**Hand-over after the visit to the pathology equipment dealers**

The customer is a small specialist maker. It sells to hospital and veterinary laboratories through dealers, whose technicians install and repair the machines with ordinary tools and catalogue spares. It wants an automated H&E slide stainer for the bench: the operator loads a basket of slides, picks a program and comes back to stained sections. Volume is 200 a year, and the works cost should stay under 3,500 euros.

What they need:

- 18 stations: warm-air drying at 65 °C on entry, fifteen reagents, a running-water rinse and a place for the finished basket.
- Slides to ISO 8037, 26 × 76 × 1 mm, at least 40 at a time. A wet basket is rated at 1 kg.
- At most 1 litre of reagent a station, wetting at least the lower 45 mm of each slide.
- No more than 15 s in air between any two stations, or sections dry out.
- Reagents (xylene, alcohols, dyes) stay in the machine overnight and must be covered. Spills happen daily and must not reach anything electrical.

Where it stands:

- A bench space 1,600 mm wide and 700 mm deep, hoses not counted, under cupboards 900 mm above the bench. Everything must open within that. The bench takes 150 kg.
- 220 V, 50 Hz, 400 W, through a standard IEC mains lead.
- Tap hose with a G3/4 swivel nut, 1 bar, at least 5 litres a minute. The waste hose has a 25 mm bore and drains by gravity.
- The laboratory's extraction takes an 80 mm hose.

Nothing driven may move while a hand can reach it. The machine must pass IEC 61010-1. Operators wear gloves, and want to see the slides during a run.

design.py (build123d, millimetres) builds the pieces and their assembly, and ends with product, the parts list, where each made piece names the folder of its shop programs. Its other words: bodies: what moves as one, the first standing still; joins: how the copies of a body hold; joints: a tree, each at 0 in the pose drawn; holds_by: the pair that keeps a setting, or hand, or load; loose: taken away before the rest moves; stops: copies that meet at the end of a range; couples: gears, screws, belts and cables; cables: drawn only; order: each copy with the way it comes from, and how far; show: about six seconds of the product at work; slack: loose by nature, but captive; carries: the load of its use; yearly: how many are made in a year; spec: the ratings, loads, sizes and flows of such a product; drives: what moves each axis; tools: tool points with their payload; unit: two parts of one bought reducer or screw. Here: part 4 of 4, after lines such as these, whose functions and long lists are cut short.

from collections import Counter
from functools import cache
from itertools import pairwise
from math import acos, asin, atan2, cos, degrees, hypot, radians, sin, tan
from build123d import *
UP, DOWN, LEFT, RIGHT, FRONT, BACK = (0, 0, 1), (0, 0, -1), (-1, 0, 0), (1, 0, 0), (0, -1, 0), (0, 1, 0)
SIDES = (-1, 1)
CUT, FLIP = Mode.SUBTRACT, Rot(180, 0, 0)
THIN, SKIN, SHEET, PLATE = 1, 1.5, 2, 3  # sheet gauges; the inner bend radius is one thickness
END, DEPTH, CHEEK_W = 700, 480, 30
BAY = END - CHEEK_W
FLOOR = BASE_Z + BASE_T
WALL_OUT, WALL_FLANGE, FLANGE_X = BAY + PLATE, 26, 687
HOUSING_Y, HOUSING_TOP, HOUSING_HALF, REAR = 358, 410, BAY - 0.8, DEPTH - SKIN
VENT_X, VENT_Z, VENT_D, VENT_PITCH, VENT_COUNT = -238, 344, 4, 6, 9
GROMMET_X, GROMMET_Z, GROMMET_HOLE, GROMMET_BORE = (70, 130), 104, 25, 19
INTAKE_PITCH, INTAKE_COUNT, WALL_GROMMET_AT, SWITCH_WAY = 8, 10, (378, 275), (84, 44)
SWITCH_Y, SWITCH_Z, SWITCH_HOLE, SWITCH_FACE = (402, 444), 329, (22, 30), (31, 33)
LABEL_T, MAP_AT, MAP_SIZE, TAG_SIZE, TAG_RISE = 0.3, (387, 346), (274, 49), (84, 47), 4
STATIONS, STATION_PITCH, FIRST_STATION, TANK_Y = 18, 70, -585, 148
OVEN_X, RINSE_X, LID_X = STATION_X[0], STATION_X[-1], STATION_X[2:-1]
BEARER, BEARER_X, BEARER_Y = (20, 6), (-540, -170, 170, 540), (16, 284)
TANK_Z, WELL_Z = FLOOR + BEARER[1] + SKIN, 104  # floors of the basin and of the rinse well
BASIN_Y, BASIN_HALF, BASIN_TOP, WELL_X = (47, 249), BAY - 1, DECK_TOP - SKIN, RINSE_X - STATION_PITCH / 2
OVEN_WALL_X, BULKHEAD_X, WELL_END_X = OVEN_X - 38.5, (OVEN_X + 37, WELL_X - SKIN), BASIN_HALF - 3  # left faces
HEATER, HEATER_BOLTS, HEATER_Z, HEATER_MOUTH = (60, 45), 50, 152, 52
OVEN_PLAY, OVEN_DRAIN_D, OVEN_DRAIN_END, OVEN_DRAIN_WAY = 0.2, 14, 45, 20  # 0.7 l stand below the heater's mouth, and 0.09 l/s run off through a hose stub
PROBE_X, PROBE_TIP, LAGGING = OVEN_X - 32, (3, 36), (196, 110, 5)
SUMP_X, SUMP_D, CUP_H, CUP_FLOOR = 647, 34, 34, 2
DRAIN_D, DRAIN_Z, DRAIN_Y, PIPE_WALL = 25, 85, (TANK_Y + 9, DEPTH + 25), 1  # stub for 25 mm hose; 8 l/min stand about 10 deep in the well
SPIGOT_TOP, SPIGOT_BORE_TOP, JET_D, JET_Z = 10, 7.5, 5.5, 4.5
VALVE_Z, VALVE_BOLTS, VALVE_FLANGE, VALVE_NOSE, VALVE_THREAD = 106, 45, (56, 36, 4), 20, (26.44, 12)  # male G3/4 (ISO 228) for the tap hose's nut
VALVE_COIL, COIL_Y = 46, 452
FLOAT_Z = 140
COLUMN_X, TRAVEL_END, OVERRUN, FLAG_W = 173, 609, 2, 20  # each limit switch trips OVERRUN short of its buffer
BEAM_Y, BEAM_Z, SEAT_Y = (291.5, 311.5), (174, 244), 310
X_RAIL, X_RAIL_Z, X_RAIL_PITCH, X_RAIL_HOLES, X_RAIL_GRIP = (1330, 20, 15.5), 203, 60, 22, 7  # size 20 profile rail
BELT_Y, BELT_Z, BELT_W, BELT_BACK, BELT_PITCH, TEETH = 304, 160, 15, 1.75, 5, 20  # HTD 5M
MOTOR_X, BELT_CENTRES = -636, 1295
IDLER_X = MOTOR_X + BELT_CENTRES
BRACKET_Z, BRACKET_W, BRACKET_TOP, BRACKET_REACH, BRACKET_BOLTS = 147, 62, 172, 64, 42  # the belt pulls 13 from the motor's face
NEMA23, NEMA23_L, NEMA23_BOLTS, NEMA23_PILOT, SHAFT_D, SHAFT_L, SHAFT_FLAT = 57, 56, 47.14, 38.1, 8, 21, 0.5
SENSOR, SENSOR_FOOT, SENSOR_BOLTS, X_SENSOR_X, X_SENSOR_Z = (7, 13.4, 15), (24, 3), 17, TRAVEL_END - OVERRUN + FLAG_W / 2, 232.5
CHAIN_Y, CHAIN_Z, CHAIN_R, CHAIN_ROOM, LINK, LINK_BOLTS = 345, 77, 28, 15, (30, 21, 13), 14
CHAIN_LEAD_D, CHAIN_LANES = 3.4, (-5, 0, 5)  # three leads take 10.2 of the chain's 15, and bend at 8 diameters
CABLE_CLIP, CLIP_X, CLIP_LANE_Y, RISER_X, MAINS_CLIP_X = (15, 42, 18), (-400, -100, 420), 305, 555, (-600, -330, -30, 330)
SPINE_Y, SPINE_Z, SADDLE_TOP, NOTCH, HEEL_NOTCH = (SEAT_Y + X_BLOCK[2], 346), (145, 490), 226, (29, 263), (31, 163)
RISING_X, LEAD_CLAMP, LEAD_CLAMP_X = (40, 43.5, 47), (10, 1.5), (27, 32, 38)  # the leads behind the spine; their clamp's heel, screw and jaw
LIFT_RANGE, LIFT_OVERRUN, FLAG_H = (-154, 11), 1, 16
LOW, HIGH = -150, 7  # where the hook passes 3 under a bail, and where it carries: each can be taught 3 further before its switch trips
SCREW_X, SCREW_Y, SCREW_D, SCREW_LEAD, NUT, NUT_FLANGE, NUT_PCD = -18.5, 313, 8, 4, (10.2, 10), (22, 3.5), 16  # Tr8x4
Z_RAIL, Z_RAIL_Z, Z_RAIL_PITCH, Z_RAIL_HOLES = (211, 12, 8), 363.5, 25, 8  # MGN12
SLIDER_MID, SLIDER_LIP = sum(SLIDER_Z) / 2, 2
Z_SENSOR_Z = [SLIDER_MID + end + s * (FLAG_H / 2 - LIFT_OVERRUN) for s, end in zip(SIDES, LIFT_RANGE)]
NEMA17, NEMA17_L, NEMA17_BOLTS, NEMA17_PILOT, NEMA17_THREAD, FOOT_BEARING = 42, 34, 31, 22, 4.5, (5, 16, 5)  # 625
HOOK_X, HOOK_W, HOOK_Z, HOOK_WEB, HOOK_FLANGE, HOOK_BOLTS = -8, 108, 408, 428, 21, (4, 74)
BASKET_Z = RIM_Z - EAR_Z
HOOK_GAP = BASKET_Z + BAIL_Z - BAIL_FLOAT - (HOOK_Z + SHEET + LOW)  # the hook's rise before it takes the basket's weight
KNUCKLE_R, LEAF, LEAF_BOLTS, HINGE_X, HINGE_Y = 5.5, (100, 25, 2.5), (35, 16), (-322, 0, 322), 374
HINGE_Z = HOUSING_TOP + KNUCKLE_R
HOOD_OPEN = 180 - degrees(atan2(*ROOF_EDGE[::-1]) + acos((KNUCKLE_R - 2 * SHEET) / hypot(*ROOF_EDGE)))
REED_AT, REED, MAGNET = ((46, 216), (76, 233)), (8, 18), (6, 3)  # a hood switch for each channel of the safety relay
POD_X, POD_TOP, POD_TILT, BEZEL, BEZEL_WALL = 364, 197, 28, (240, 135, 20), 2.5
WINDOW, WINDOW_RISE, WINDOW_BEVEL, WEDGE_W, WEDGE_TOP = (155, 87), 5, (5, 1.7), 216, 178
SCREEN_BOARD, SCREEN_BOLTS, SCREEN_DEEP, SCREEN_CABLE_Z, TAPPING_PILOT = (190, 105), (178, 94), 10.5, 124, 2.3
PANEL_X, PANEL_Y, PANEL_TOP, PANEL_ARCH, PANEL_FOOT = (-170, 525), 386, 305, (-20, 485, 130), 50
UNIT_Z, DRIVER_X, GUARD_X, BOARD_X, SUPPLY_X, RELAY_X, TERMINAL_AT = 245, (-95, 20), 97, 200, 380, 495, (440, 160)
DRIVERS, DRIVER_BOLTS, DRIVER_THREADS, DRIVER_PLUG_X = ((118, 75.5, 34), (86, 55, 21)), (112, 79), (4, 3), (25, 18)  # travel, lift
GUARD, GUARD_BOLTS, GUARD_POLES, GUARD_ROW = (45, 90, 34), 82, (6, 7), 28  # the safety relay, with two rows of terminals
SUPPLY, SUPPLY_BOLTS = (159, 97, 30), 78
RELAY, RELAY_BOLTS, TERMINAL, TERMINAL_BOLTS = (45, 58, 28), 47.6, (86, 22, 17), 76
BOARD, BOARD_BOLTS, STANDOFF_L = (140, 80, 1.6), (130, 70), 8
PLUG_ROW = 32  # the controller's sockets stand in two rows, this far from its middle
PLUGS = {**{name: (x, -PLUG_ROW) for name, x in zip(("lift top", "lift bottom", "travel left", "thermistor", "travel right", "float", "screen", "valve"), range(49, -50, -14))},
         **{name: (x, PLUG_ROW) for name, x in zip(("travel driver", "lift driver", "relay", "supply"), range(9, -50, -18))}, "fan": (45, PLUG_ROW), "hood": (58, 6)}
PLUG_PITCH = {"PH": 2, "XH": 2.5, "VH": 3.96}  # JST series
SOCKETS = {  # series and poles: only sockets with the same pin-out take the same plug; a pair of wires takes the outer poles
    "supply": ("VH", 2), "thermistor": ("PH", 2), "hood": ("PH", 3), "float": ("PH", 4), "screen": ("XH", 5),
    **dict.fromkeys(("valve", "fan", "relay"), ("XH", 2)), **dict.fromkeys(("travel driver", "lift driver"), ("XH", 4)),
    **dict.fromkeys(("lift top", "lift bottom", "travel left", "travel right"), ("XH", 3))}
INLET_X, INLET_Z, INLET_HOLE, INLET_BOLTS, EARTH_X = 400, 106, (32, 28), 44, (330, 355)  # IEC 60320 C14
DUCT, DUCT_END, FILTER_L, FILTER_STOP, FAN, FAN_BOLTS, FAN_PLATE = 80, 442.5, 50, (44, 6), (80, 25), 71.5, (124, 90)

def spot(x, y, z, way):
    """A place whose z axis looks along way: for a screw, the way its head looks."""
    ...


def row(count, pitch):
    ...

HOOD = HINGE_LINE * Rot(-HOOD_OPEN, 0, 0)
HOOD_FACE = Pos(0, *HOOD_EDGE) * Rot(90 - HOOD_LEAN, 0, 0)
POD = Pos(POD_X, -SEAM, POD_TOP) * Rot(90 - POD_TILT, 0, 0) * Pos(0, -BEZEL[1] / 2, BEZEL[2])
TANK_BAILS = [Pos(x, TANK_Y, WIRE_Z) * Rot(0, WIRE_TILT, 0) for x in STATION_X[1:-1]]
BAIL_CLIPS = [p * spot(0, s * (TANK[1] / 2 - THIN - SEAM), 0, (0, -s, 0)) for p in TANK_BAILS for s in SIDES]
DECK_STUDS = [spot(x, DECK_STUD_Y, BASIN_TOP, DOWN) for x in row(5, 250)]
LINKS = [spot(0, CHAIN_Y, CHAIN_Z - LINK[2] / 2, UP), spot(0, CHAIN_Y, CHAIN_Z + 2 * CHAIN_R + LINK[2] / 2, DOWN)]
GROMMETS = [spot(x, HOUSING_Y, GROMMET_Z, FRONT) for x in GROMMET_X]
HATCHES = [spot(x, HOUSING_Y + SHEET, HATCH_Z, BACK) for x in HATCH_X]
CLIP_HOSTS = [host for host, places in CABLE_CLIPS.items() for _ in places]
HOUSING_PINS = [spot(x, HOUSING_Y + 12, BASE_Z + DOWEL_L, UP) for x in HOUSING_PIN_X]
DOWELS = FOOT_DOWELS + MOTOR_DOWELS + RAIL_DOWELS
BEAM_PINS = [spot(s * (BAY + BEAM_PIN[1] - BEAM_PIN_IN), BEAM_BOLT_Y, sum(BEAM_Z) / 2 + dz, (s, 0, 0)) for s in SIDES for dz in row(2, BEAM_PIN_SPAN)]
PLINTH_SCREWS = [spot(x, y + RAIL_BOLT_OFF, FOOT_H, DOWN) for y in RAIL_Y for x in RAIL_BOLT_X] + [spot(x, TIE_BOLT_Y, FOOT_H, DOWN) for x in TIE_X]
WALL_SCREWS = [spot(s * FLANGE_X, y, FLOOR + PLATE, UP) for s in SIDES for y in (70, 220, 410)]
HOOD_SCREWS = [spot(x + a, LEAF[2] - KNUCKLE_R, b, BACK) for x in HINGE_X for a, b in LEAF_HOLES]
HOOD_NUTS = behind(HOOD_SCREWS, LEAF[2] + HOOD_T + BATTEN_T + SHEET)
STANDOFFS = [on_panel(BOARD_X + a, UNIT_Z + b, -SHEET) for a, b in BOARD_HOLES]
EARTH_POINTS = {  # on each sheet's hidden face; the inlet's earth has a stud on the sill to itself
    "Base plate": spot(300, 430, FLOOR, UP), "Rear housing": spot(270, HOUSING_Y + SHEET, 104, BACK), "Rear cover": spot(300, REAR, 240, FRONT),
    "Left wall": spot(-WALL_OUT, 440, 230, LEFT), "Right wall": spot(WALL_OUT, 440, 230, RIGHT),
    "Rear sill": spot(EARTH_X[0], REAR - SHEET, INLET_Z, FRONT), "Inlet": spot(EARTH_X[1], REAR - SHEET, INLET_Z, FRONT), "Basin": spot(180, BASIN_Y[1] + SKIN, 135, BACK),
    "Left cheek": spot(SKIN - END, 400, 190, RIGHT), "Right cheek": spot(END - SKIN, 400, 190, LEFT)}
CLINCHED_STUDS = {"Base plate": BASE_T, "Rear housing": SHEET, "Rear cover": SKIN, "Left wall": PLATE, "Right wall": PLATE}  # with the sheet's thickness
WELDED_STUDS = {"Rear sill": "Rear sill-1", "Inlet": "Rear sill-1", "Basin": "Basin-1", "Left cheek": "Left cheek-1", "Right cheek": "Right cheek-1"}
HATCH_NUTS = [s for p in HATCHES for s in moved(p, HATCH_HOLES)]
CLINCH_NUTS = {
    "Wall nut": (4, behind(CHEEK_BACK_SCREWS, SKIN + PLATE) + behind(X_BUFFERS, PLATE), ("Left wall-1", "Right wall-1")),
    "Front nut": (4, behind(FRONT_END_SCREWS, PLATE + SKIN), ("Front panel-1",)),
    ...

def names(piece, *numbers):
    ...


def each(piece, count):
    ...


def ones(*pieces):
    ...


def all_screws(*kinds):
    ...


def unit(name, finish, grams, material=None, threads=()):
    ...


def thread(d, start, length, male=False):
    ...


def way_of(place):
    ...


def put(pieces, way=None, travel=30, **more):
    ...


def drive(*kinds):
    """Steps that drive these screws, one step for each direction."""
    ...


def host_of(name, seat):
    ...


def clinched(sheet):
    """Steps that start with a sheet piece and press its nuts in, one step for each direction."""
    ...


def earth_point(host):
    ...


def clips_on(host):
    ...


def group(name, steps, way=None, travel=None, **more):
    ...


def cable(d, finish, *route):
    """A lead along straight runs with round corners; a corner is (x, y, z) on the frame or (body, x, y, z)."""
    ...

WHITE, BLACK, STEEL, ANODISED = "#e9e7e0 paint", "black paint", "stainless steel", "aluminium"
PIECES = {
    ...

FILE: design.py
    "Stepper driver": unit("stepper driver DM542, 24 V, 4.2 A peak", "black paint", 280),
    "Lift driver": unit("stepper driver DM320T, 24 V, 0.3 to 2.2 A peak", "black paint", 90),
    "Safety relay": unit("two-channel safety relay 24 V 2 W, force-guided, two safety contacts 6 A and a signal contact", "#e2b714 plastic", 150),
    "Power supply": unit("enclosed power supply 230 V to 24 V 6.5 A 150 W", ANODISED, 480, threads=[thread(3, spot(s * SUPPLY_BOLTS / 2, 0, 0, DOWN), 5) for s in SIDES]),
    "Heater relay": unit("solid state relay 230 V 10 A, input 24 V, with finger guard", "dark grey plastic", 110),
    "Terminal strip": unit("barrier terminal strip, 6 poles, 250 V 15 A", "black plastic", 45),
    "Mains inlet": unit("IEC C14 mains inlet 250 V with filter and two 3.15 A fuses", "black plastic", 60),
    "Water valve": unit("solenoid water valve 24 V 5 W, normally shut, male G3/4 to 10 mm push-in, with non-return and 8 l/min regulator", "light grey plastic", 110, "PP",
                        [thread(4, Pos(s * VALVE_BOLTS / 2, 0, 0), 4) for s in SIDES] + [thread(VALVE_THREAD[0], Pos(0, 0, VALVE_NOSE), VALVE_THREAD[1], True) | {"pitch": 1.814}]),
    "Float switch": unit("side-mounted float switch 24 V 0.5 A, opens on a rise, with gasket, M10", "white plastic", 15, "PP", [thread(10, Pos(0, 0, 14), 14, True)]),
    "Hood switch": unit("reed switch 24 V in a threaded barrel M8", "black plastic", 5, threads=[thread(REED[0], Pos(), REED[1], True) | {"pitch": 1.25}]),
    "Heater": unit("PTC fan heater 60 x 60 x 45, 230 V 250 W, with 230 V fan, self-holding thermal cut-out 130 C and thermal fuse", "blackened steel", 190),
    "Thermistor": unit("screw-in thermistor air probe 10k, M4", STEEL, 5, threads=[thread(4, Pos(), 6, True)]),
    "Fan": unit("fan 80 x 25, 24 V 2 W", "black plastic", 80, "PBT-GF30"),  # frame and rotor as one piece
    "Carbon filter": unit("activated carbon honeycomb cartridge 75 x 75 x 50", "dark grey plastic", 110),
}

BODIES = {
    "frame": ["Base plate-1"],
    "column": ones("Spine", "Belt jaw", "Belt clamp", "Travel flag", "Chain hanger", "Moving chain link", "Foot plate", "Motor plate", "Column face", "Column back",
                   "Column cap", "Lift rail", "Lift motor", "Foot bearing outer", "Lead clamp")
    + names("Chain tie", 4, 5, 6) + each("Travel block", 2) + each("Column side", 2) + each("Lift buffer", 2) + each("Lift sensor", 2) + each("Hanger nut", 2) + each("Dowel", len(DOWELS))
    + all_screws("Moving link screw", "Saddle screw", "Clamp screw", "Jaw screw", "Hanger screw", "Travel flag screw", "Lift rail screw", "Lift sensor screw", "Shelf screw",
                 "Lead clamp screw", "Lift motor screw", "Side screw", "Column screw", "Cap screw"),
    "arm": ones("Slider", "Lift block", "Lead nut", "Lift flag", "Tongue", "Arm", "Hook")
    + all_screws("Nut screw", "Slider screw", "Tongue screw", "Lift flag screw", "Arm screw", "Hook screw"),
    "travel rotor": ones("Travel motor shaft", "Pulley") + all_screws("Pulley screw"),
    "idler": ones("Idler"),
    "lift rotor": ones("Lead screw", "Foot bearing inner"),
    "hood": ones("Hood", "Hood batten") + each("Hood magnet", 2) + each("Hood side", 2) + each("Handle", 2) + each("Hood leaf", 3) + each("Hinge strip", 3) + each("Hood nut", 9) + each("Handle washer", 4)
    + all_screws("Hood screw", "Handle screw"),
    "basket": ones("Basket cradle", "Basket bail") + each("Basket comb", 2),
    **{f"tank bail {n}": names("Tank bail", n) + names("Bail clip", 2 * n - 1, 2 * n) for n in range(1, len(TANK_BAILS) + 1)},
}

LID_COUNT = len(LID_X)
JOINS = [
    # MIG welds in the plinth; TIG seams in the basin, the deck, the pipes and the basket; the earth studs and the deck's are welded with a stud gun
    *[[tie, rail, "weld"] for tie in each("Plinth tie", 4) for rail in ones("Front rail", "Rear rail")],
    *[[f"Plinth cap-{n}", "Front rail-1" if n < 3 else "Rear rail-1", "weld"] for n in range(1, 5)],
    *[[f"Foot bush-{n}", "Front rail-1" if n % 2 else "Rear rail-1", "weld"] for n in range(1, 5)],
    ["Fume duct-1", "Rear housing-1", "weld"], ["Filter stop-1", "Fume duct-1", "weld"], ["Exhaust spigot-1", "Fan plate-1", "weld"],
    *[[copy, "Tank deck-1", "weld"] for copy in ones("Oven tank") + each("Deck stud", len(DECK_STUDS))],
    *[[f"Welded earth stud-{n}", host, "weld"] for n, host in enumerate(WELDED_STUDS.values(), 1)],
    *[[copy, "Basin-1", "weld"] for copy in each("Bulkhead", 2) + each("Bearer", 4) + ones("Oven wall", "Oven drain", "Rinse well")],
    *[[copy, "Rinse well-1", "weld"] for copy in names("Bulkhead", 2) + ones("Well end", "Sump", "Inlet socket")],
    ["Heater duct-1", "Oven wall-1", "weld"], ["Drain pipe-1", "Sump-1", "weld"], ["Feed pipe-1", "Inlet socket-1", "weld"], ["Spigot-1", "Rinse tank-1", "weld"],
    *[[copy, "Basket cradle-1", "weld"] for copy in each("Basket comb", 2) + ones("Basket bail")],
    # Acrylic cement in the hood, silicone adhesive on the magnets and under the lagging; labels and cable clips are self-adhesive
    *[[copy, "Hood-1", "glue"] for copy in each("Hood side", 2) + ones("Hood batten")],
    *[[copy, "Hood side-2", "glue"] for copy in each("Hood magnet", 2)], ["Lagging-1", "Bulkhead-1", "glue"],
    ["Deck sealant-1", "Tank deck-1", "glue"],
    *[[f"Chain tie-{n}", "Fixed chain link-1" if n < 4 else "Moving chain link-1", "tie"] for n in range(1, 7)],
    ["Station label-1", "Rear housing-1", "glue"], ["Switch label-1", "Right cheek-1", "glue"],
    *[[copy, "Right cheek-1", "snap"] for copy in ones("Mains switch", "Heater switch")],
    *[[f"Cable clip-{n}", host, "glue"] for n, host in enumerate(CLIP_HOSTS, 1)],
    *[[f"{name}-{n}", host_of(name, seat), "press"] for name, (_, seats, _) in CLINCH_NUTS.items() for n, seat in enumerate(seats, 1)],
    *[[copy, "Rear housing-1", "press"] for copy in each("Hatch stud", len(HATCH_NUTS))],
    *[[copy, "Mounting plate-1", "press"] for copy in each("Standoff", len(STANDOFFS))],
    *[[f"Earth stud-{n}", f"{host}-1", "press"] for n, host in enumerate(CLINCHED_STUDS, 1)],
    *[[copy, "Spine-1", "press"] for copy in each("Dowel", len(DOWELS))],
    *[[copy, "Base plate-1", "press"] for copy in each("Housing pin", len(HOUSING_PINS))],
    *[[copy, "Rail beam-1", "press"] for copy in each("Beam dowel", len(BEAM_PINS))],
    *[[f"Bail clip-{n}", f"Tank bail-{(n + 1) // 2}", "press"] for n in range(1, len(BAIL_CLIPS) + 1)],
    ["Foot bearing inner-1", "Lead screw-1", "press"],
    # Tanks and lids lift out by hand; the lids come off before a run
    ["Rinse tank-1", "Rinse well-1", "rests"],
    *[[copy, "Basin-1", "rests"] for copy in each("Tank", STATIONS - 2)],
    *[[f"Lid pad-{n}", f"Tank-{n + 1}", "rests"] for n in range(1, LID_COUNT + 1)],
]

HOOD_OUT = way_of(HOOD * HOOD_FACE)
POD_IN, HOOD_IN, LEAF_OUT = way_of(POD * FLIP), way_of(HOOD * HOOD_NUTS[0]), way_of(HOOD * HOOD_SCREWS[0])
ORDER = [
    put(ones("Front rail")), put(each("Plinth tie", 4), BACK), put(ones("Rear rail"), BACK),
    put(names("Plinth cap", 1, 3), LEFT), put(names("Plinth cap", 2, 4), RIGHT),
    put(each("Foot bush", 4), DOWN, 15), put(each("Sleeve", len(PLINTH_SCREWS)), UP, 35),
    *group("base", [put(ones("Base plate")), put(each("Housing pin", len(HOUSING_PINS)), UP, 12), *earth_point("Base plate"), clips_on("Base plate-1")], UP, 30),
    *drive("Plinth screw"), put(each("Foot", 4), DOWN, 15),
    put(ones("Chain tray", "Chain rest"), UP), *drive("Tray screw"), put(ones("Fixed chain link"), UP), *drive("Fixed link screw"),
    *group("basin", [
        *clinched("Basin-1"), put(each("Bulkhead", 2), UP, 130), *group("oven wall", [*clinched("Oven wall-1"), put(ones("Heater duct"), LEFT)], UP, 130),
        put(each("Bearer", 4), DOWN), put(ones("Oven drain"), DOWN, 10), put(ones("Rinse well"), RIGHT), put(ones("Well end"), UP, 100),
        *group("sump", [put(ones("Sump")), put(ones("Drain pipe"), BACK)], DOWN, 40),
        *group("inlet", [put(ones("Inlet socket")), put(ones("Feed pipe"), BACK)], DOWN, 40),
        *earth_point("Basin"), put(ones("Lagging"), LEFT, 10), put(ones("Float switch"), FRONT, 20), put(ones("Float nut"), BACK, 15),
        put(ones("Heater"), LEFT, 60), *drive("Heater screw"), put(ones("Thermistor"), BACK, 40),
        *group("deck", [put(ones("Tank deck")), put(ones("Oven tank"), UP, 110), put(each("Deck stud", len(DECK_STUDS)), DOWN, 18)], UP, 110),
        put(each("Deck nut", len(DECK_STUDS)), DOWN, 18)], UP, 130),
    *drive("Bearer screw"),
    *group("left wall", [*clinched("Left wall-1"), *earth_point("Left wall"), put(names("Wall grommet", 1), LEFT, 10)], LEFT, 40),
    *group("right wall", [
        *clinched("Right wall-1"), *earth_point("Right wall"), put(names("Wall grommet", 2), RIGHT, 10), put(each("Hood switch", 2), LEFT, 20), put(each("Hood switch nut", 2), RIGHT, 20),
        put(ones("Idler bracket"), RIGHT, 40), *drive("Idler bracket screw"),
        *group("idler", [put(ones("Idler axle")), put(ones("Idler", "Idler bearing inner"), UP, 25), put(ones("Idler clip"), UP, 10)], LEFT, 40),
        *drive("Axle screw", "Jack screw")], UP, 200),
    put(each("Wall washer", len(WALL_SCREWS)), UP, 5), *drive("Wall screw"),
    put(names("Travel buffer", 1), RIGHT, 10), put(names("Travel buffer", 2), LEFT, 10),
    *group("travel motor", [*clinched("Motor bracket-1"), put(ones("Travel motor", "Travel motor shaft"), DOWN, 40), *drive("Travel motor screw"),
                            put(each("Travel motor nut", 4), DOWN, 60), put(ones("Pulley"), UP), *drive("Pulley screw")], RIGHT, 20),
    *drive("Bracket screw"),
    put(ones("Belt"), in_place="wound"),  # endless: it goes in on the idler, and over the pulley while the jack screw is slack
    put(ones("Belt clamp"), FRONT, 10), put(ones("Belt jaw"), BACK), *drive("Clamp screw"),
    *group("beam", [put(ones("Rail beam")), put(ones("Travel rail"), BACK), *drive("Travel rail screw"),
                    put(names("Travel block", 1), RIGHT, 560), put(names("Travel block", 2), RIGHT, 500),
                    put(each("Travel sensor", 2), BACK), *drive("Travel sensor screw"), clips_on("Rail beam-1")], UP, 240),
    put(names("Beam dowel", 1, 2), LEFT, 18), put(names("Beam dowel", 3, 4), RIGHT, 18), *drive("Beam screw"),
    *group("left corner", clinched("Cover corner-1"), UP, 60), *group("right corner", clinched("Cover corner-2"), UP, 60), *drive("Corner screw"),
    *group("column", [
        put(ones("Spine")), put(names("Dowel", 5, 6), FRONT, 12), put(ones("Lift rail"), FRONT), *drive("Lift rail screw"), put(ones("Lift block"), UP, 90),
        put(each("Dowel", 4), FRONT, 12), put(each("Lift sensor", 2), FRONT), *drive("Lift sensor screw"),
        *group("lift drive", [
            put(ones("Lift motor", "Lead screw", "Lead nut")), put(ones("Motor plate"), DOWN, 240), *drive("Lift motor screw"), put(names("Lift buffer", 2), DOWN, 10),
            put(ones("Slider"), DOWN, 210), *drive("Nut screw"), put(ones("Lift flag"), RIGHT), *drive("Lift flag screw"),
            put(ones("Foot bearing inner", "Foot bearing outer"), DOWN, 10), *group("foot", [put(ones("Foot plate")), put(names("Lift buffer", 1), UP, 10)], DOWN, 25)], FRONT, 60),
        *drive("Shelf screw", "Slider screw"), put(ones("Tongue"), FRONT), *drive("Tongue screw"),
        put(ones("Travel flag"), FRONT), *drive("Travel flag screw"), *group("hanger", clinched("Chain hanger-1"), FRONT, 30), *drive("Hanger screw"),
        put(ones("Moving chain link"), DOWN), *drive("Moving link screw"), put(names("Chain tie", 4, 5, 6), in_place="tied"), put(ones("Lead clamp"), BACK, 10), *drive("Lead clamp screw"),
        put(names("Column side", 1), LEFT), put(names("Column side", 2), RIGHT), put(ones("Column back"), BACK, 45), *drive("Side screw"),
        put(ones("Column face"), FRONT, 65), *drive("Column screw"), put(ones("Column cap"), UP), *drive("Cap screw"),
        put(ones("Arm"), UP, 15), *drive("Arm screw"), put(ones("Hook"), DOWN), *drive("Hook screw")], BACK, 300),
    *drive("Saddle screw", "Jaw screw"), put(names("Chain tie", 1, 2, 3), in_place="tied"),
    put(ones("Rail cover"), path=[[0, -100, 0], [0, 0, 45], [0, -240, 0]]), *drive("Rail cover screw"),
    # All that is screwed to the floor of the rear housing goes in before the housing itself
    *group("electrics", [
        *clinched("Mounting plate-1"), put(each("Standoff", len(STANDOFFS)), FRONT, 12), put(ones("Power supply"), BACK), *drive("Supply screw"),
        put(ones("Stepper driver", "Lift driver", "Safety relay", "Heater relay", "Terminal strip", "Controller"), BACK),
        *drive("Unit screw", "Driver screw", "Terminal screw", "Board screw")], UP, 360),
    *drive("Panel screw"),
    *group("sill", [*clinched("Rear sill-1"), *earth_point("Rear sill"), *earth_point("Inlet"),
                    put(ones("Water valve"), FRONT), *drive("Valve screw"), put(ones("Mains inlet"), BACK, 50), *drive("Inlet screw")], BACK, 90),
    *drive("Sill screw"),
    *group("shield", [put(ones("Splash shield")), put(ones("Valve grommet"), LEFT, 10)], path=[[0, -4, 0], [0, 0, 340]]), *drive("Shield screw"),
    *group("housing", [*clinched("Rear housing-1"), put(each("Hatch stud", len(HATCH_NUTS)), FRONT, 10), *group("fume duct", [put(ones("Fume duct")), put(ones("Filter stop"), path=[[0, 0, 2], [0, 60, 0]])], DOWN, 90), *earth_point("Rear housing"),
                       put(each("Hatch", len(HATCHES)), BACK), put(each("Hatch nut", len(HATCH_NUTS)), BACK), clips_on("Rear housing-1"),
                       put(ones("Slot ledge"), FRONT, 10), *drive("Ledge screw", "Ledge back screw"),
                       put(each("Grommet", len(GROMMETS)), FRONT, 10), put(ones("Station label"), FRONT, 10)], UP, 460),
    *drive("Housing end screw"),
    *group("front", [
        *clinched("Front panel-1"), put(ones("Screen grommet"), FRONT, 10),
        *group("pod", [put(ones("Bezel")), put(ones("Touch screen"), POD_IN), *drive("Screen screw"),
                       *group("wedge", clinched("Pod-1"), POD_IN, 30), *drive("Bezel screw", "Chin screw")], FRONT, 20),
        *drive("Pod screw")], FRONT, 40),
    *drive("Front screw", "Front end screw"), put(ones("Deck sealant"), in_place="poured"),
    *group("left cheek", [put(ones("Left cheek")), *earth_point("Left cheek")], LEFT, 40),
    *group("right cheek", [put(ones("Right cheek")), *earth_point("Right cheek"), put(ones("Switch label"), RIGHT, 10),
                           put(ones("Mains switch", "Mains rocker"), RIGHT), put(ones("Heater switch", "Heater rocker"), RIGHT)], RIGHT, 40),
    *drive("Cheek screw", "Cheek back screw"),
    put(each("Fixed leaf", 3), UP), *drive("Hinge screw"),
    *group("hood", [
        put(ones("Hood")), put(ones("Hood batten"), HOOD_IN), put(names("Hood side", 1), LEFT), put(names("Hood side", 2), RIGHT), put(each("Hood magnet", 2), RIGHT, 10),
        put(each("Handle", 2), HOOD_OUT), put(each("Handle washer", 4), [-v for v in HOOD_OUT], 5), *drive("Handle screw"),
        put(each("Hood leaf", 3), LEAF_OUT), *drive("Hood screw"), put(each("Hinge strip", 3), HOOD_IN, 15), put(each("Hood nut", 9), HOOD_IN, 10)], UP, 120),
    *group("rear cover", [*clinched("Rear cover-1"), *earth_point("Rear cover")], BACK, 20), *drive("Cover screw"),
    put(ones("Carbon filter"), BACK, 90),
    *group("fan", [put(ones("Fan plate")), put(ones("Exhaust spigot"), BACK, 10), put(ones("Fan"), FRONT), *drive("Fan screw")], BACK, 40), *drive("Fan plate screw"),
    *[step for n in range(1, len(TANK_BAILS) + 1)
      for step in group(f"tank {n}", [put(names("Tank", n)), put(names("Tank bail", n), RIGHT, 40),
                                      put(names("Bail clip", 2 * n - 1), BACK, 8), put(names("Bail clip", 2 * n), FRONT, 8)], UP, 140)],
    *group("rinse tank", [put(ones("Rinse tank")), put(ones("Spigot"), DOWN, 10), put(ones("Spigot seal"), DOWN, 15)], UP, 130),
    *[step for n in range(1, LID_COUNT + 1)
      for step in group(f"lid {n}", [put(names("Lid", n)), put(names("Lid pad", n), DOWN, 15), put(names("Lid rivet", *range(4 * n - 3, 4 * n + 1)), UP, 12),
                                     put(names("Lid strap", n), RIGHT, 20), put(names("Strap rivet", 2 * n - 1, 2 * n), RIGHT, 8)], UP, 20)],
    *group("basket", [put(ones("Basket cradle")), put(names("Basket comb", 1), RIGHT), put(names("Basket comb", 2), LEFT), put(ones("Basket bail"), UP, 15)], UP, 125),
]


def in_column(*corners):
    return [("column", COLUMN_X + x, y, z) for x, y, z in corners]


def from_plug(name, y, pin=0):
    """Out of a socket of the controller, back to that depth; pin 1 or -1 is its first or last pole."""
    series, poles = SOCKETS[name]
    x, z = BOARD_X - PLUGS[name][0] + pin * (poles - 1) * PLUG_PITCH[series] / 2, UNIT_Z + PLUGS[name][1]
    return [(x, PANEL_Y + STANDOFF_L - SHEET + BOARD[2], z), (x, y, z)]


def to_bay(start, grommet, dx, dz, lane_y, lane_z):
    """On from start, down and through a grommet to a lane of the drive bay."""
    (x, y, _), gx, gz = start[-1], GROMMET_X[grommet] + dx, GROMMET_Z + dz
    return [*start, (x, y, 170), (gx, y, 135), (gx, y, gz), (gx, lane_y, gz), (gx, lane_y, lane_z)]


def from_driver(k, pole, z, *onward):
    """From a pole of its plugs down to that height, and on round (y, z) corners."""
    (side, dx), (_, high, deep) = DRIVER_POLES[pole], DRIVERS[k]
    x, y = DRIVER_X[k] + side * DRIVER_PLUG_X[k] + dx, PANEL_Y + deep / 2
    return [(x, *corner) for corner in ((y, UNIT_Z - high / 2 - 10), (y, z), *onward)]


def from_guard(pole, side, y, *heights):
    """The safety relay's terminals from the left. Below: 14, 13, 24, 23, A1, A2; above, in pairs: the two hood switches and the signal contact."""
    x, z = GUARD_X + row(*GUARD_POLES)[0] + pole * GUARD_POLES[1], UNIT_Z + side * GUARD_ROW
    return [(x, PANEL_Y + GUARD[2] + 2, z), *[(x, y, height) for height in (z, *heights)]]


def from_supply(pole, y, dx=0):
    """Its screws from below: live, neutral, earth, two of 0 V, two of 24 V."""
    x, z = SUPPLY_X + SUPPLY[0] / 2 - 7 + dx, UNIT_Z + row(7, 9.5)[pole]
    return [(x, PANEL_Y + 16, z), (x, y, z)]


def from_strip(pole, side, y):
    x, z = TERMINAL_AT[0] + row(6, 10.5)[pole], TERMINAL_AT[1] + 5 * side
    return [(x, PANEL_Y + 10, z), (x, y, z)]


def from_relay(a, b, y):
    return [(RELAY_X + 13.5 * a, depth, UNIT_Z + 22 * b) for depth in (PANEL_Y + RELAY[2] + 2, y)]


def from_switch(k, a, b, x):
    return [(reach, SWITCH_Y[k] + 5.5 * a, SWITCH_Z + 6 * b) for reach in (END + LABEL_T - 25, x)]


def from_stud(host, a, b, out):
    """From a ring lug under the nut of an earth point, along its stud."""
    return [tuple((EARTH_POINTS[host] * Pos(a, b, z)).position) for z in (5, out)]


def through_chain(dy):
    """Round the loop of the energy chain, from the fixed link to the moving one."""
    (low, high), y = (link.position.Z + s * LINK[2] / 2 for link, s in zip(LINKS, (1, -1))), CHAIN_Y + dy
    return [(-LINK[0] / 2, y, low), (CHAIN_LOOP, y, low), (CHAIN_LOOP, y, high), (0, y, high), *in_column((-LINK[0] / 2, y, high))]


def up_column(lane, rise, notch_x):
    """Along a lane of the chain, up through the clamp on the spine's back and in through its notch."""
    dy, x, high, back = CHAIN_LANES[lane], RISING_X[rise], CHAIN_Z + 2 * CHAIN_R, SPINE_Y[1] + CHAIN_LEAD_D / 2
    return [*through_chain(dy)[:-1], *in_column((-LINK[0] / 2, CHAIN_Y + dy, high), (x, CHAIN_Y + dy, high), (x, back, HEEL_NOTCH[1] - 8), (x, back, 232), (notch_x, 342, 247))]


def out_to_cheek(side, x, dz):
    """From x along the housing's front wall, through a wall's grommet into the cheek."""
    return [(reach, MAINS_LANE_Y, WALL_GROMMET_AT[1] + dz) for reach in (x, side * FLANGE_X)]


def into_heater(dy):
    return [(x, TANK_Y + dy, HEATER_Z + HEATER[0] / 2 - 1.5) for x in (-FLANGE_X, OVEN_WALL_X - HEATER[1])]


DRIVER_POLES = {"motor": (-1, -8), "plus": (-1, 6), "minus": (-1, 11), "signal": (1, 0)}
(X_PLUG_Y, Z_PLUG_Y), CHAIN_LOOP, LANE_Z, MAINS_LANE_Y = (PANEL_Y + deep / 2 for _, _, deep in DRIVERS), -268, FLOOR + 4, WALL_GROMMET_AT[0] - 3.5
INLET_BACK, RISE_X, OVER_PANEL = REAR - 40, PANEL_X[1] + 3, PANEL_TOP + 12
LIVE, NEUTRAL, EARTHED, SIGNAL, POWER, PLUS = "brown plastic", "blue plastic", "#9acd32 plastic", "grey plastic", "black plastic", "red plastic"

# Mains, 220 V 1.8 A: fused inlet > red switch (both poles) > terminal strip > supply; strip > green switch > heater's fan, and > relay > heater 250 W; both > strip.
# The heater's own cut-out stays open until the green switch is turned off; its element limits itself, and a thermal fuse backs both.
# Links on the strip join its poles 1 and 2 (live) and 4, 5 and 6 (neutral).
# Earth, under toothed washers and lock nuts: inlet > its own stud on the sill; second stud > supply, base and right wall > right cheek;
# base > rear cover, basin and housing > left wall > left cheek and heater.
# 24 V, 6.5 A from the supply, on two cores each: controller (0.7 A); safety relay (0.1 A); through its contact 13-14, travel driver (2.8 A a phase) > travel motor;
# through its contact 23-24, lift driver (switched to 0.7 A peak, 0.49 A rms) > energy chain > lift motor.
# 5 V, 0.5 A on the controller: processor, buzzer, step, direction and enable of both drivers.
# Controller inputs, each on its own socket and cable, the safety relay's signal contact, float switch, thermistor, touch screen (serial).
# Sockets with unlike pin-outs differ in series or poles, so no lead fits where it would do harm.
# Controller outputs at 24 V, each on its own socket and cable: water valve, fan, heater relay. The valve is fed through the float switch, so a flood shuts it without the processor.
# Each hood switch has two wires and a channel of the safety relay to itself. With the hood up, the relay cuts both drivers' 24 V without the processor, and it stays open
# if the channels disagree (a stuck reed, a shorted lead). Both axes are homed again once the hood is shut.
# The red switch cuts the drives and lets the valve shut; the lift motor's detent holds the arm on its 4 mm lead, so there is no brake.
# Motor, sensor, screen, valve and fan cables have all their cores in one sheath, and are drawn as that sheath
CABLES = [
    *[cable(2.2, colour, (INLET_X + 7 * s, INLET_BACK, INLET_Z), (INLET_X + 7 * s, 419 + 3 * s, INLET_Z), (RISE_X + 3 * s, 419 + 3 * s, INLET_Z), (RISE_X + 3 * s, 419 + 3 * s, SWITCH_Z + 6),
            *from_switch(0, s, 1, 625)[::-1]) for colour, s in zip((LIVE, NEUTRAL), SIDES)],
    cable(2.2, EARTHED, (INLET_X, INLET_BACK, INLET_Z - 6), (INLET_X, 424, INLET_Z - 6), *from_stud("Inlet", 0, -3, 52)[::-1]),
    cable(2.2, EARTHED, *from_stud("Rear sill", 0, 3, 36.5), (EARTH_X[0], 440, UNIT_Z - 9.5), *from_supply(2, 440)[::-1]),
    cable(2.2, EARTHED, *from_stud("Rear sill", -3, 0, 24), *from_stud("Base plate", 3, 0, 24)[::-1]),
    cable(2.2, EARTHED, *from_stud("Rear sill", 3, 0, 20), (EARTH_X[0] + 3, 460, 150), (600, 460, 150), (600, 460, WALL_GROMMET_AT[1] - 3), *out_to_cheek(1, 630, -3),
          *from_stud("Right wall", 0, 3, 18)[::-1]),
    *[cable(2.2, EARTHED, *from_stud(f"{side} wall", -3, 0, 20), *from_stud(f"{side} cheek", 3, 0, 20)[::-1]) for side in ("Left", "Right")],
    cable(2.2, EARTHED, *from_stud("Base plate", -3, 0, 35), *from_stud("Rear housing", 3, 0, 40)[::-1]),
    cable(2.2, EARTHED, *from_stud("Base plate", 0, 3, 41), (300, 458, 130), *from_stud("Rear cover", 0, -3, 20.5)[::-1]),
    cable(2.2, EARTHED, *from_stud("Base plate", 0, -3, 31), (GROMMET_X[0] - 4, 427, GROMMET_Z - 4), (GROMMET_X[0] - 4, BASIN_Y[1] + SKIN + 26, GROMMET_Z - 4), *from_stud("Basin", 3, 0, 26)[::-1]),
    cable(2.2, EARTHED, *from_stud("Rear housing", -3, 0, 14.5), *out_to_cheek(-1, 267, -4.5), *from_stud("Left wall", 0, -3, 18)[::-1]),
    cable(2.2, EARTHED, *from_stud("Left wall", 0, 3, 14), (-FLANGE_X, 300, 215), *into_heater(6)),
    *[cable(1.6, colour, *from_strip(a, side, 406), *from_strip(a + 1, side, 406)[::-1]) for colour, a, side in ((LIVE, 0, -1), (NEUTRAL, 3, -1), (NEUTRAL, 4, 1))],
    cable(2.2, LIVE, *from_switch(0, -1, -1, 640), (640, 428, 185), (413.75, 428, 185), *from_strip(0, 1, 428)[::-1]),
    cable(2.2, NEUTRAL, *from_switch(0, 1, -1, 646), (646, 434, 182), (445.25, 434, 182), *from_strip(3, 1, 434)[::-1]),
    cable(2.2, LIVE, *from_strip(1, 1, 422), *from_supply(0, 422)[::-1]),
    cable(2.2, NEUTRAL, *from_strip(4, 1, 440), (470, 440, UNIT_Z - 19), *from_supply(1, 428)[::-1]),
    cable(2.2, LIVE, *from_strip(1, -1, 448), (570, 448, 165), (640, 448, 200), *from_switch(1, 1, 1, 640)[::-1]),
    cable(2.2, LIVE, *from_switch(1, 1, -1, 655), (655, 436, UNIT_Z + 22), *from_relay(1, 1, 436)[::-1]),
    *[cable(2.2, LIVE, *from_relay(s, 1, 428), (RELAY_X + 13.5 * s, 428, OVER_PANEL), (RELAY_X + 13.5 * s, MAINS_LANE_Y, OVER_PANEL),
            *out_to_cheek(-1, RELAY_X + 13.5 * s, 3 - 1.5 * s), *into_heater(2 * s - 4)) for s in SIDES],
    cable(2.2, NEUTRAL, *from_strip(5, -1, 412), (455, 412, 118), (455, MAINS_LANE_Y, 118), *out_to_cheek(-1, 455, -1.5), *into_heater(2)),
    *[cable(2.2, colour, *from_supply(pole, y, 1.2), *from_plug("supply", y, pin)[::-1]) for colour, pole, y, pin in ((PLUS, 6, 432, 1), (POWER, 4, 436, -1))],
    *[cable(1.6, colour, *from_supply(pole, y, 1.2), *from_guard(coil, -1, y, z)[::-1]) for colour, pole, coil, y, z in ((PLUS, 5, 4, 446, 256), (POWER, 3, 5, 444, 249))],
    *[cable(2.2, PLUS, *from_supply(5 + k, y, -1.2), *from_guard(2 * k + 1, -1, y, z)[::-1]) for k, (y, z) in enumerate(((456, 262), (452, 267)))],
    *[cable(2.2, PLUS, *from_guard(2 * k, -1, y, 180 - 5 * k), *from_driver(k, "plus", 156, (y, 156), (y, 180 - 5 * k))[::-1]) for k, y in enumerate((458, 450))],
    *[cable(2.2, POWER, *from_supply(3 + k, y, -1.2), *from_driver(k, "minus", 160, (y, 160), (y, z))[::-1]) for k, (y, z) in enumerate(((449, 243), (429, 259)))],
    *[cable(4, SIGNAL, *from_plug(name, y), *from_driver(k, "signal", 165, (y, 165), (y, 283 + 5 * k))[::-1]) for k, (name, y) in enumerate((("travel driver", 434), ("lift driver", 442)))],
    *[cable(1.6, SIGNAL, *from_plug("relay", 448 + s, -s), (465, 448 + s, UNIT_Z + PLUG_ROW), (465, 448 + s, UNIT_Z - 22), *from_relay(s, -1, 448 + s)[::-1]) for s in SIDES],
    cable(3, POWER, *from_plug("valve", 425), (249, 425, 140), (360, COIL_Y, 140), (510, COIL_Y, 140), (510, COIL_Y, VALVE_Z), (RINSE_X - VALVE_COIL, COIL_Y, VALVE_Z)),
    *[cable(1.6, SIGNAL, *from_plug("hood", 438 + s, s), *from_guard(4.5 + s / 2, 1, 438 + s)[::-1]) for s in SIDES],
    *[cable(1.6, SIGNAL, *from_guard(pole, 1, 462, 300 - dz), (560, 462, 300 - dz), (560, MAINS_LANE_Y + 7, 300 - dz),
            *[(x, MAINS_LANE_Y + 7, WALL_GROMMET_AT[1] + 2 - dz) for x in (620, END - 5)], *[(x, y, z - s) for x in (END - 5, BAY + REED[1])])
      for pole, (dz, s, (y, z)) in enumerate(zip(row(4, 2), 2 * SIDES, [at for at in REED_AT[::-1] for _ in SIDES]))],
    cable(3, POWER, *from_plug("fan", 420), (BOARD_X - 45, 420, 296), (-140, 420, 296), (VENT_X + 30, 465, 280), (VENT_X + 30, 465, VENT_Z - FAN[0] / 2)),
    cable(6, POWER, *from_driver(0, "motor", GROMMET_Z - 3), (GROMMET_X[0] + 4, X_PLUG_Y, GROMMET_Z - 3), (GROMMET_X[0] + 4, 310, GROMMET_Z - 3), (0, 318, LANE_Z + 1),
          (-540, 318, LANE_Z + 1), (MOTOR_X + NEMA23 / 2, 318, BRACKET_Z - NEMA23_L + 4)),
    *[cable(12, POWER, *through_chain(s * (LINK[1] - 12) / 2)) for s in SIDES],
    cable(CHAIN_LEAD_D, POWER, *from_driver(1, "motor", GROMMET_Z + 4), (GROMMET_X[0] - 3, Z_PLUG_Y, GROMMET_Z + 4),
          (GROMMET_X[0] - 3, CHAIN_Y + CHAIN_LANES[0], GROMMET_Z + 4), (48, CHAIN_Y + CHAIN_LANES[0], CHAIN_Z),
          *up_column(0, 2, 38.5), *in_column((38.5, 319, 273), (38.5, 319, 495), (SCREW_X + NEMA17 / 2, 319, 495))),
    cable(CHAIN_LEAD_D, SIGNAL, *to_bay(from_plug("lift top", 414), 1, -5.5, 2, CHAIN_Y + CHAIN_LANES[1], CHAIN_Z), *up_column(1, 1, 34.9),
          *in_column((37.5, 329, 270), (37.5, 328, 390), (32.7, 328, 420), (32.7, 328, Z_SENSOR_Z[1] - SENSOR[0] / 2))),
    cable(CHAIN_LEAD_D, SIGNAL, *to_bay(from_plug("lift bottom", 418), 1, -3, -2, CHAIN_Y + CHAIN_LANES[2], CHAIN_Z), *up_column(2, 0, 31.3),
          *in_column((32.7, 328, 260), (32.7, 328, Z_SENSOR_Z[0] - SENSOR[0] / 2))),
    *[cable(2.8, SIGNAL, *to_bay(from_plug(name, y), 1, s * 2, 5.5, 308, LANE_Z + 4), (s * 510, 308, LANE_Z + 4), (s * RISER_X, 279, 115), (s * RISER_X, 279, X_SENSOR_Z),
            (s * X_SENSOR_X, 279, X_SENSOR_Z), (s * X_SENSOR_X, SEAT_Y, X_SENSOR_Z)) for s, name, y in ((-1, "travel left", 422), (1, "travel right", 430))],
    cable(2.8, SIGNAL, *to_bay(from_plug("thermistor", 426), 1, -0.5, 1.5, 302, LANE_Z), (-520, 302, LANE_Z),
          *[(x, BASIN_Y[1] + 7, z) for x, z in ((OVEN_X, 110), (OVEN_X, HEATER_Z), (PROBE_X + 3.5, HEATER_Z))]),
    *[cable(1.6, SIGNAL, *to_bay(from_plug("float", 434 + s, s), 1, 6, 1.5 - s, 314 + s, LANE_Z + 4), (520, 314 + s, LANE_Z + 4), (600, 279 + s, FLOAT_Z),
            (SUMP_X + s, 279 + s, FLOAT_Z), (SUMP_X + s, BASIN_Y[1] + 14, FLOAT_Z)) for s in SIDES],
    cable(4.5, SIGNAL, *to_bay(from_plug("screen", 438), 1, 2, -4, 324, LANE_Z)[:-1], (175, 324, 86), (POD_X, 324, 86), (POD_X, 285, FLOOR + BEARER[1] / 2),
          (POD_X, 22, FLOOR + BEARER[1] / 2), (POD_X, 22, SCREEN_CABLE_Z),
          (POD_X, -18, SCREEN_CABLE_Z), tuple((POD * Pos(0, WINDOW_RISE - 12, -SCREEN_DEEP - 7)).position)),
]

SIDE_STEP, LIFTED = 20, HIGH - LOW - HOOK_GAP
AT_RINSE, AT_OVEN = RINSE_X - COLUMN_X, OVEN_X - COLUMN_X
product = {
    "name": "Automated H&E slide stainer",
    "yearly": 200,
    "pieces": PIECES,
    "bodies": BODIES,
    "joins": JOINS,
    "joints": [
        {"name": "travel", "type": "slide", "on": "frame", "moves": "column", "at": [COLUMN_X, SEAT_Y + X_RAIL[2] / 2, X_RAIL_Z], "axis": RIGHT,
         "range": [-TRAVEL_END - COLUMN_X, TRAVEL_END - COLUMN_X]},
        {"name": "lift", "type": "slide", "on": "column", "moves": "arm", "at": [COLUMN_X, SPINE_Y[0] - Z_RAIL[2] / 2, SLIDER_MID], "axis": UP, "range": LIFT_RANGE},
        {"name": "travel rotor", "type": "hinge", "on": "frame", "moves": "travel rotor", "at": [MOTOR_X, BELT_Y, BELT_Z], "axis": DOWN},
        {"name": "idler", "type": "hinge", "on": "frame", "moves": "idler", "at": [IDLER_X, BELT_Y, BELT_Z], "axis": DOWN},
        {"name": "lift rotor", "type": "hinge", "on": "column", "moves": "lift rotor", "at": [COLUMN_X + SCREW_X, SCREW_Y, SLIDER_MID], "axis": DOWN},
        # The three hinges' 21 N m hold the hood's 11.5 at every angle; open, it lies past its balance on the housing, and its weight keeps it shut
        {"name": "hood", "type": "hinge", "on": "frame", "moves": "hood", "at": [0, HINGE_Y, HINGE_Z], "axis": RIGHT, "range": [0, HOOD_OPEN], "holds_by": ["Fixed leaf-1", "Hood leaf-1"]},
        # The basket is free: the hook lifts it and carries it to any tank. Only its lift out of the rinse tank is given as a joint
        {"name": "basket", "type": "slide", "on": "frame", "moves": "basket", "at": [RINSE_X, TANK_Y, BASKET_Z], "axis": UP, "range": [0, LIFTED], "loose": True},
        *[{"name": f"tank bail {n}", "type": "hinge", "on": "frame", "moves": f"tank bail {n}", "at": list(place.position), "axis": FRONT, "slack": True}
          for n, place in enumerate(TANK_BAILS, 1)],
    ],
    "stops": [
        {"joint": "travel", "at": -TRAVEL_END - COLUMN_X, "between": ["Spine-1", "Travel buffer-1"]},
        {"joint": "travel", "at": TRAVEL_END - COLUMN_X, "between": ["Spine-1", "Travel buffer-2"]},
        {"joint": "lift", "at": LIFT_RANGE[0], "between": ["Slider-1", "Lift buffer-1"]},
        {"joint": "lift", "at": LIFT_RANGE[1], "between": ["Slider-1", "Lift buffer-2"]},
        {"joint": "hood", "at": 0, "between": ["Hood-1", "Rear housing-1"]},
        {"joint": "hood", "at": HOOD_OPEN, "between": ["Hood-1", "Front panel-1"]},
    ],
    "couples": [
        # The clamp is a flat plate on the belt's straight run: 100 mm for each turn of the pulley
        {"follows": "travel rotor", "drive": "travel", "ratio": 360 / (TEETH * BELT_PITCH), "between": ["Pulley-1", "Belt clamp-1"], "belt": "Belt-1"},
        {"follows": "idler", "drive": "travel rotor", "between": ["Idler-1", "Pulley-1"], "belt": "Belt-1"},
        {"follows": "lift rotor", "drive": "lift", "ratio": 360 / SCREW_LEAD, "between": ["Lead screw-1", "Lead nut-1"], "unit": True},
    ],
    # Travel: 1.26 N m held and 0.9 N m at 150 rpm on a pitch radius of 15.9; ramps of 500 mm/s2 with a basket on the hook.
    # Lift: at 0.49 A rms, 0.105 N m held and 0.08 N m at 750 rpm; the greased screw's efficiency is 0.52 to 0.62, so it stalls at 103 N, and under 150 N at the current's crest.
    "drives": [
        {"joint": "travel", "by": ["Travel motor-1", "Travel motor shaft-1"], "rated": 55, "peak": 79, "speed": 250, "brake": False},
        {"joint": "lift", "by": ["Lift motor-1", "Lead screw-1"], "rated": 65, "peak": 103, "speed": 50, "brake": False},
    ],
    "tools": [{"on": "Hook-1", "at": [COLUMN_X, TANK_Y, HOOK_Z + SHEET], "payload_kg": 1}],
    "carries": [{"on": ["Hook-1"], "newtons": 10}],
    "cables": CABLES,
    "order": ORDER,
    "show": [
        {"move": {"hood": HOOD_OPEN}, "seconds": 0.7},
        {"move": {"travel": AT_RINSE - SIDE_STEP}, "seconds": 0.7},
        {"move": {"lift": LOW}, "seconds": 0.7},
        {"move": {"travel": AT_RINSE}, "seconds": 0.2},
        {"move": {"lift": LOW + HOOK_GAP}, "seconds": 0.1},
        {"move": {"lift": HIGH, "basket": LIFTED}, "seconds": 0.8},
        {"move": {"lift": LOW + HOOK_GAP, "basket": 0}, "seconds": 0.8},
        {"move": {"lift": LOW}, "seconds": 0.1},
        {"move": {"travel": AT_RINSE - SIDE_STEP}, "seconds": 0.2},
        {"move": {"lift": 0}, "seconds": 0.7},
        {"move": {"travel": AT_OVEN}, "seconds": 1.3},
        {"move": {"hood": 0}, "seconds": 0.7},
    ],
    "spec": {
        "size": [2 * END, None, None], "grams": 120000, "volts": 220, "watts": 400, "hot": {"Heater-1": 200, "Oven tank-1": 100}, "mates": [["Water valve-1", "G3/4"]],
        "flows": [{"of": "water", "bar": 1, "in": [RINSE_X, REAR + 16, VALVE_Z], "out": [RINSE_X, TANK_Y, WELL_Z + JET_Z], "bore": 6},
                  {"of": "water", "bar": 0, "in": [SUMP_X, TANK_Y, WELL_Z - 0.5], "out": [SUMP_X, DRAIN_Y[1] - 2, DRAIN_Z], "bore": 15},
                  {"of": "water", "bar": 0, "in": [OVEN_X, TANK_Y, TANK_Z - 0.5], "out": [OVEN_X, TANK_Y, OVEN_DRAIN_END + 2], "bore": 10}],
    },
}
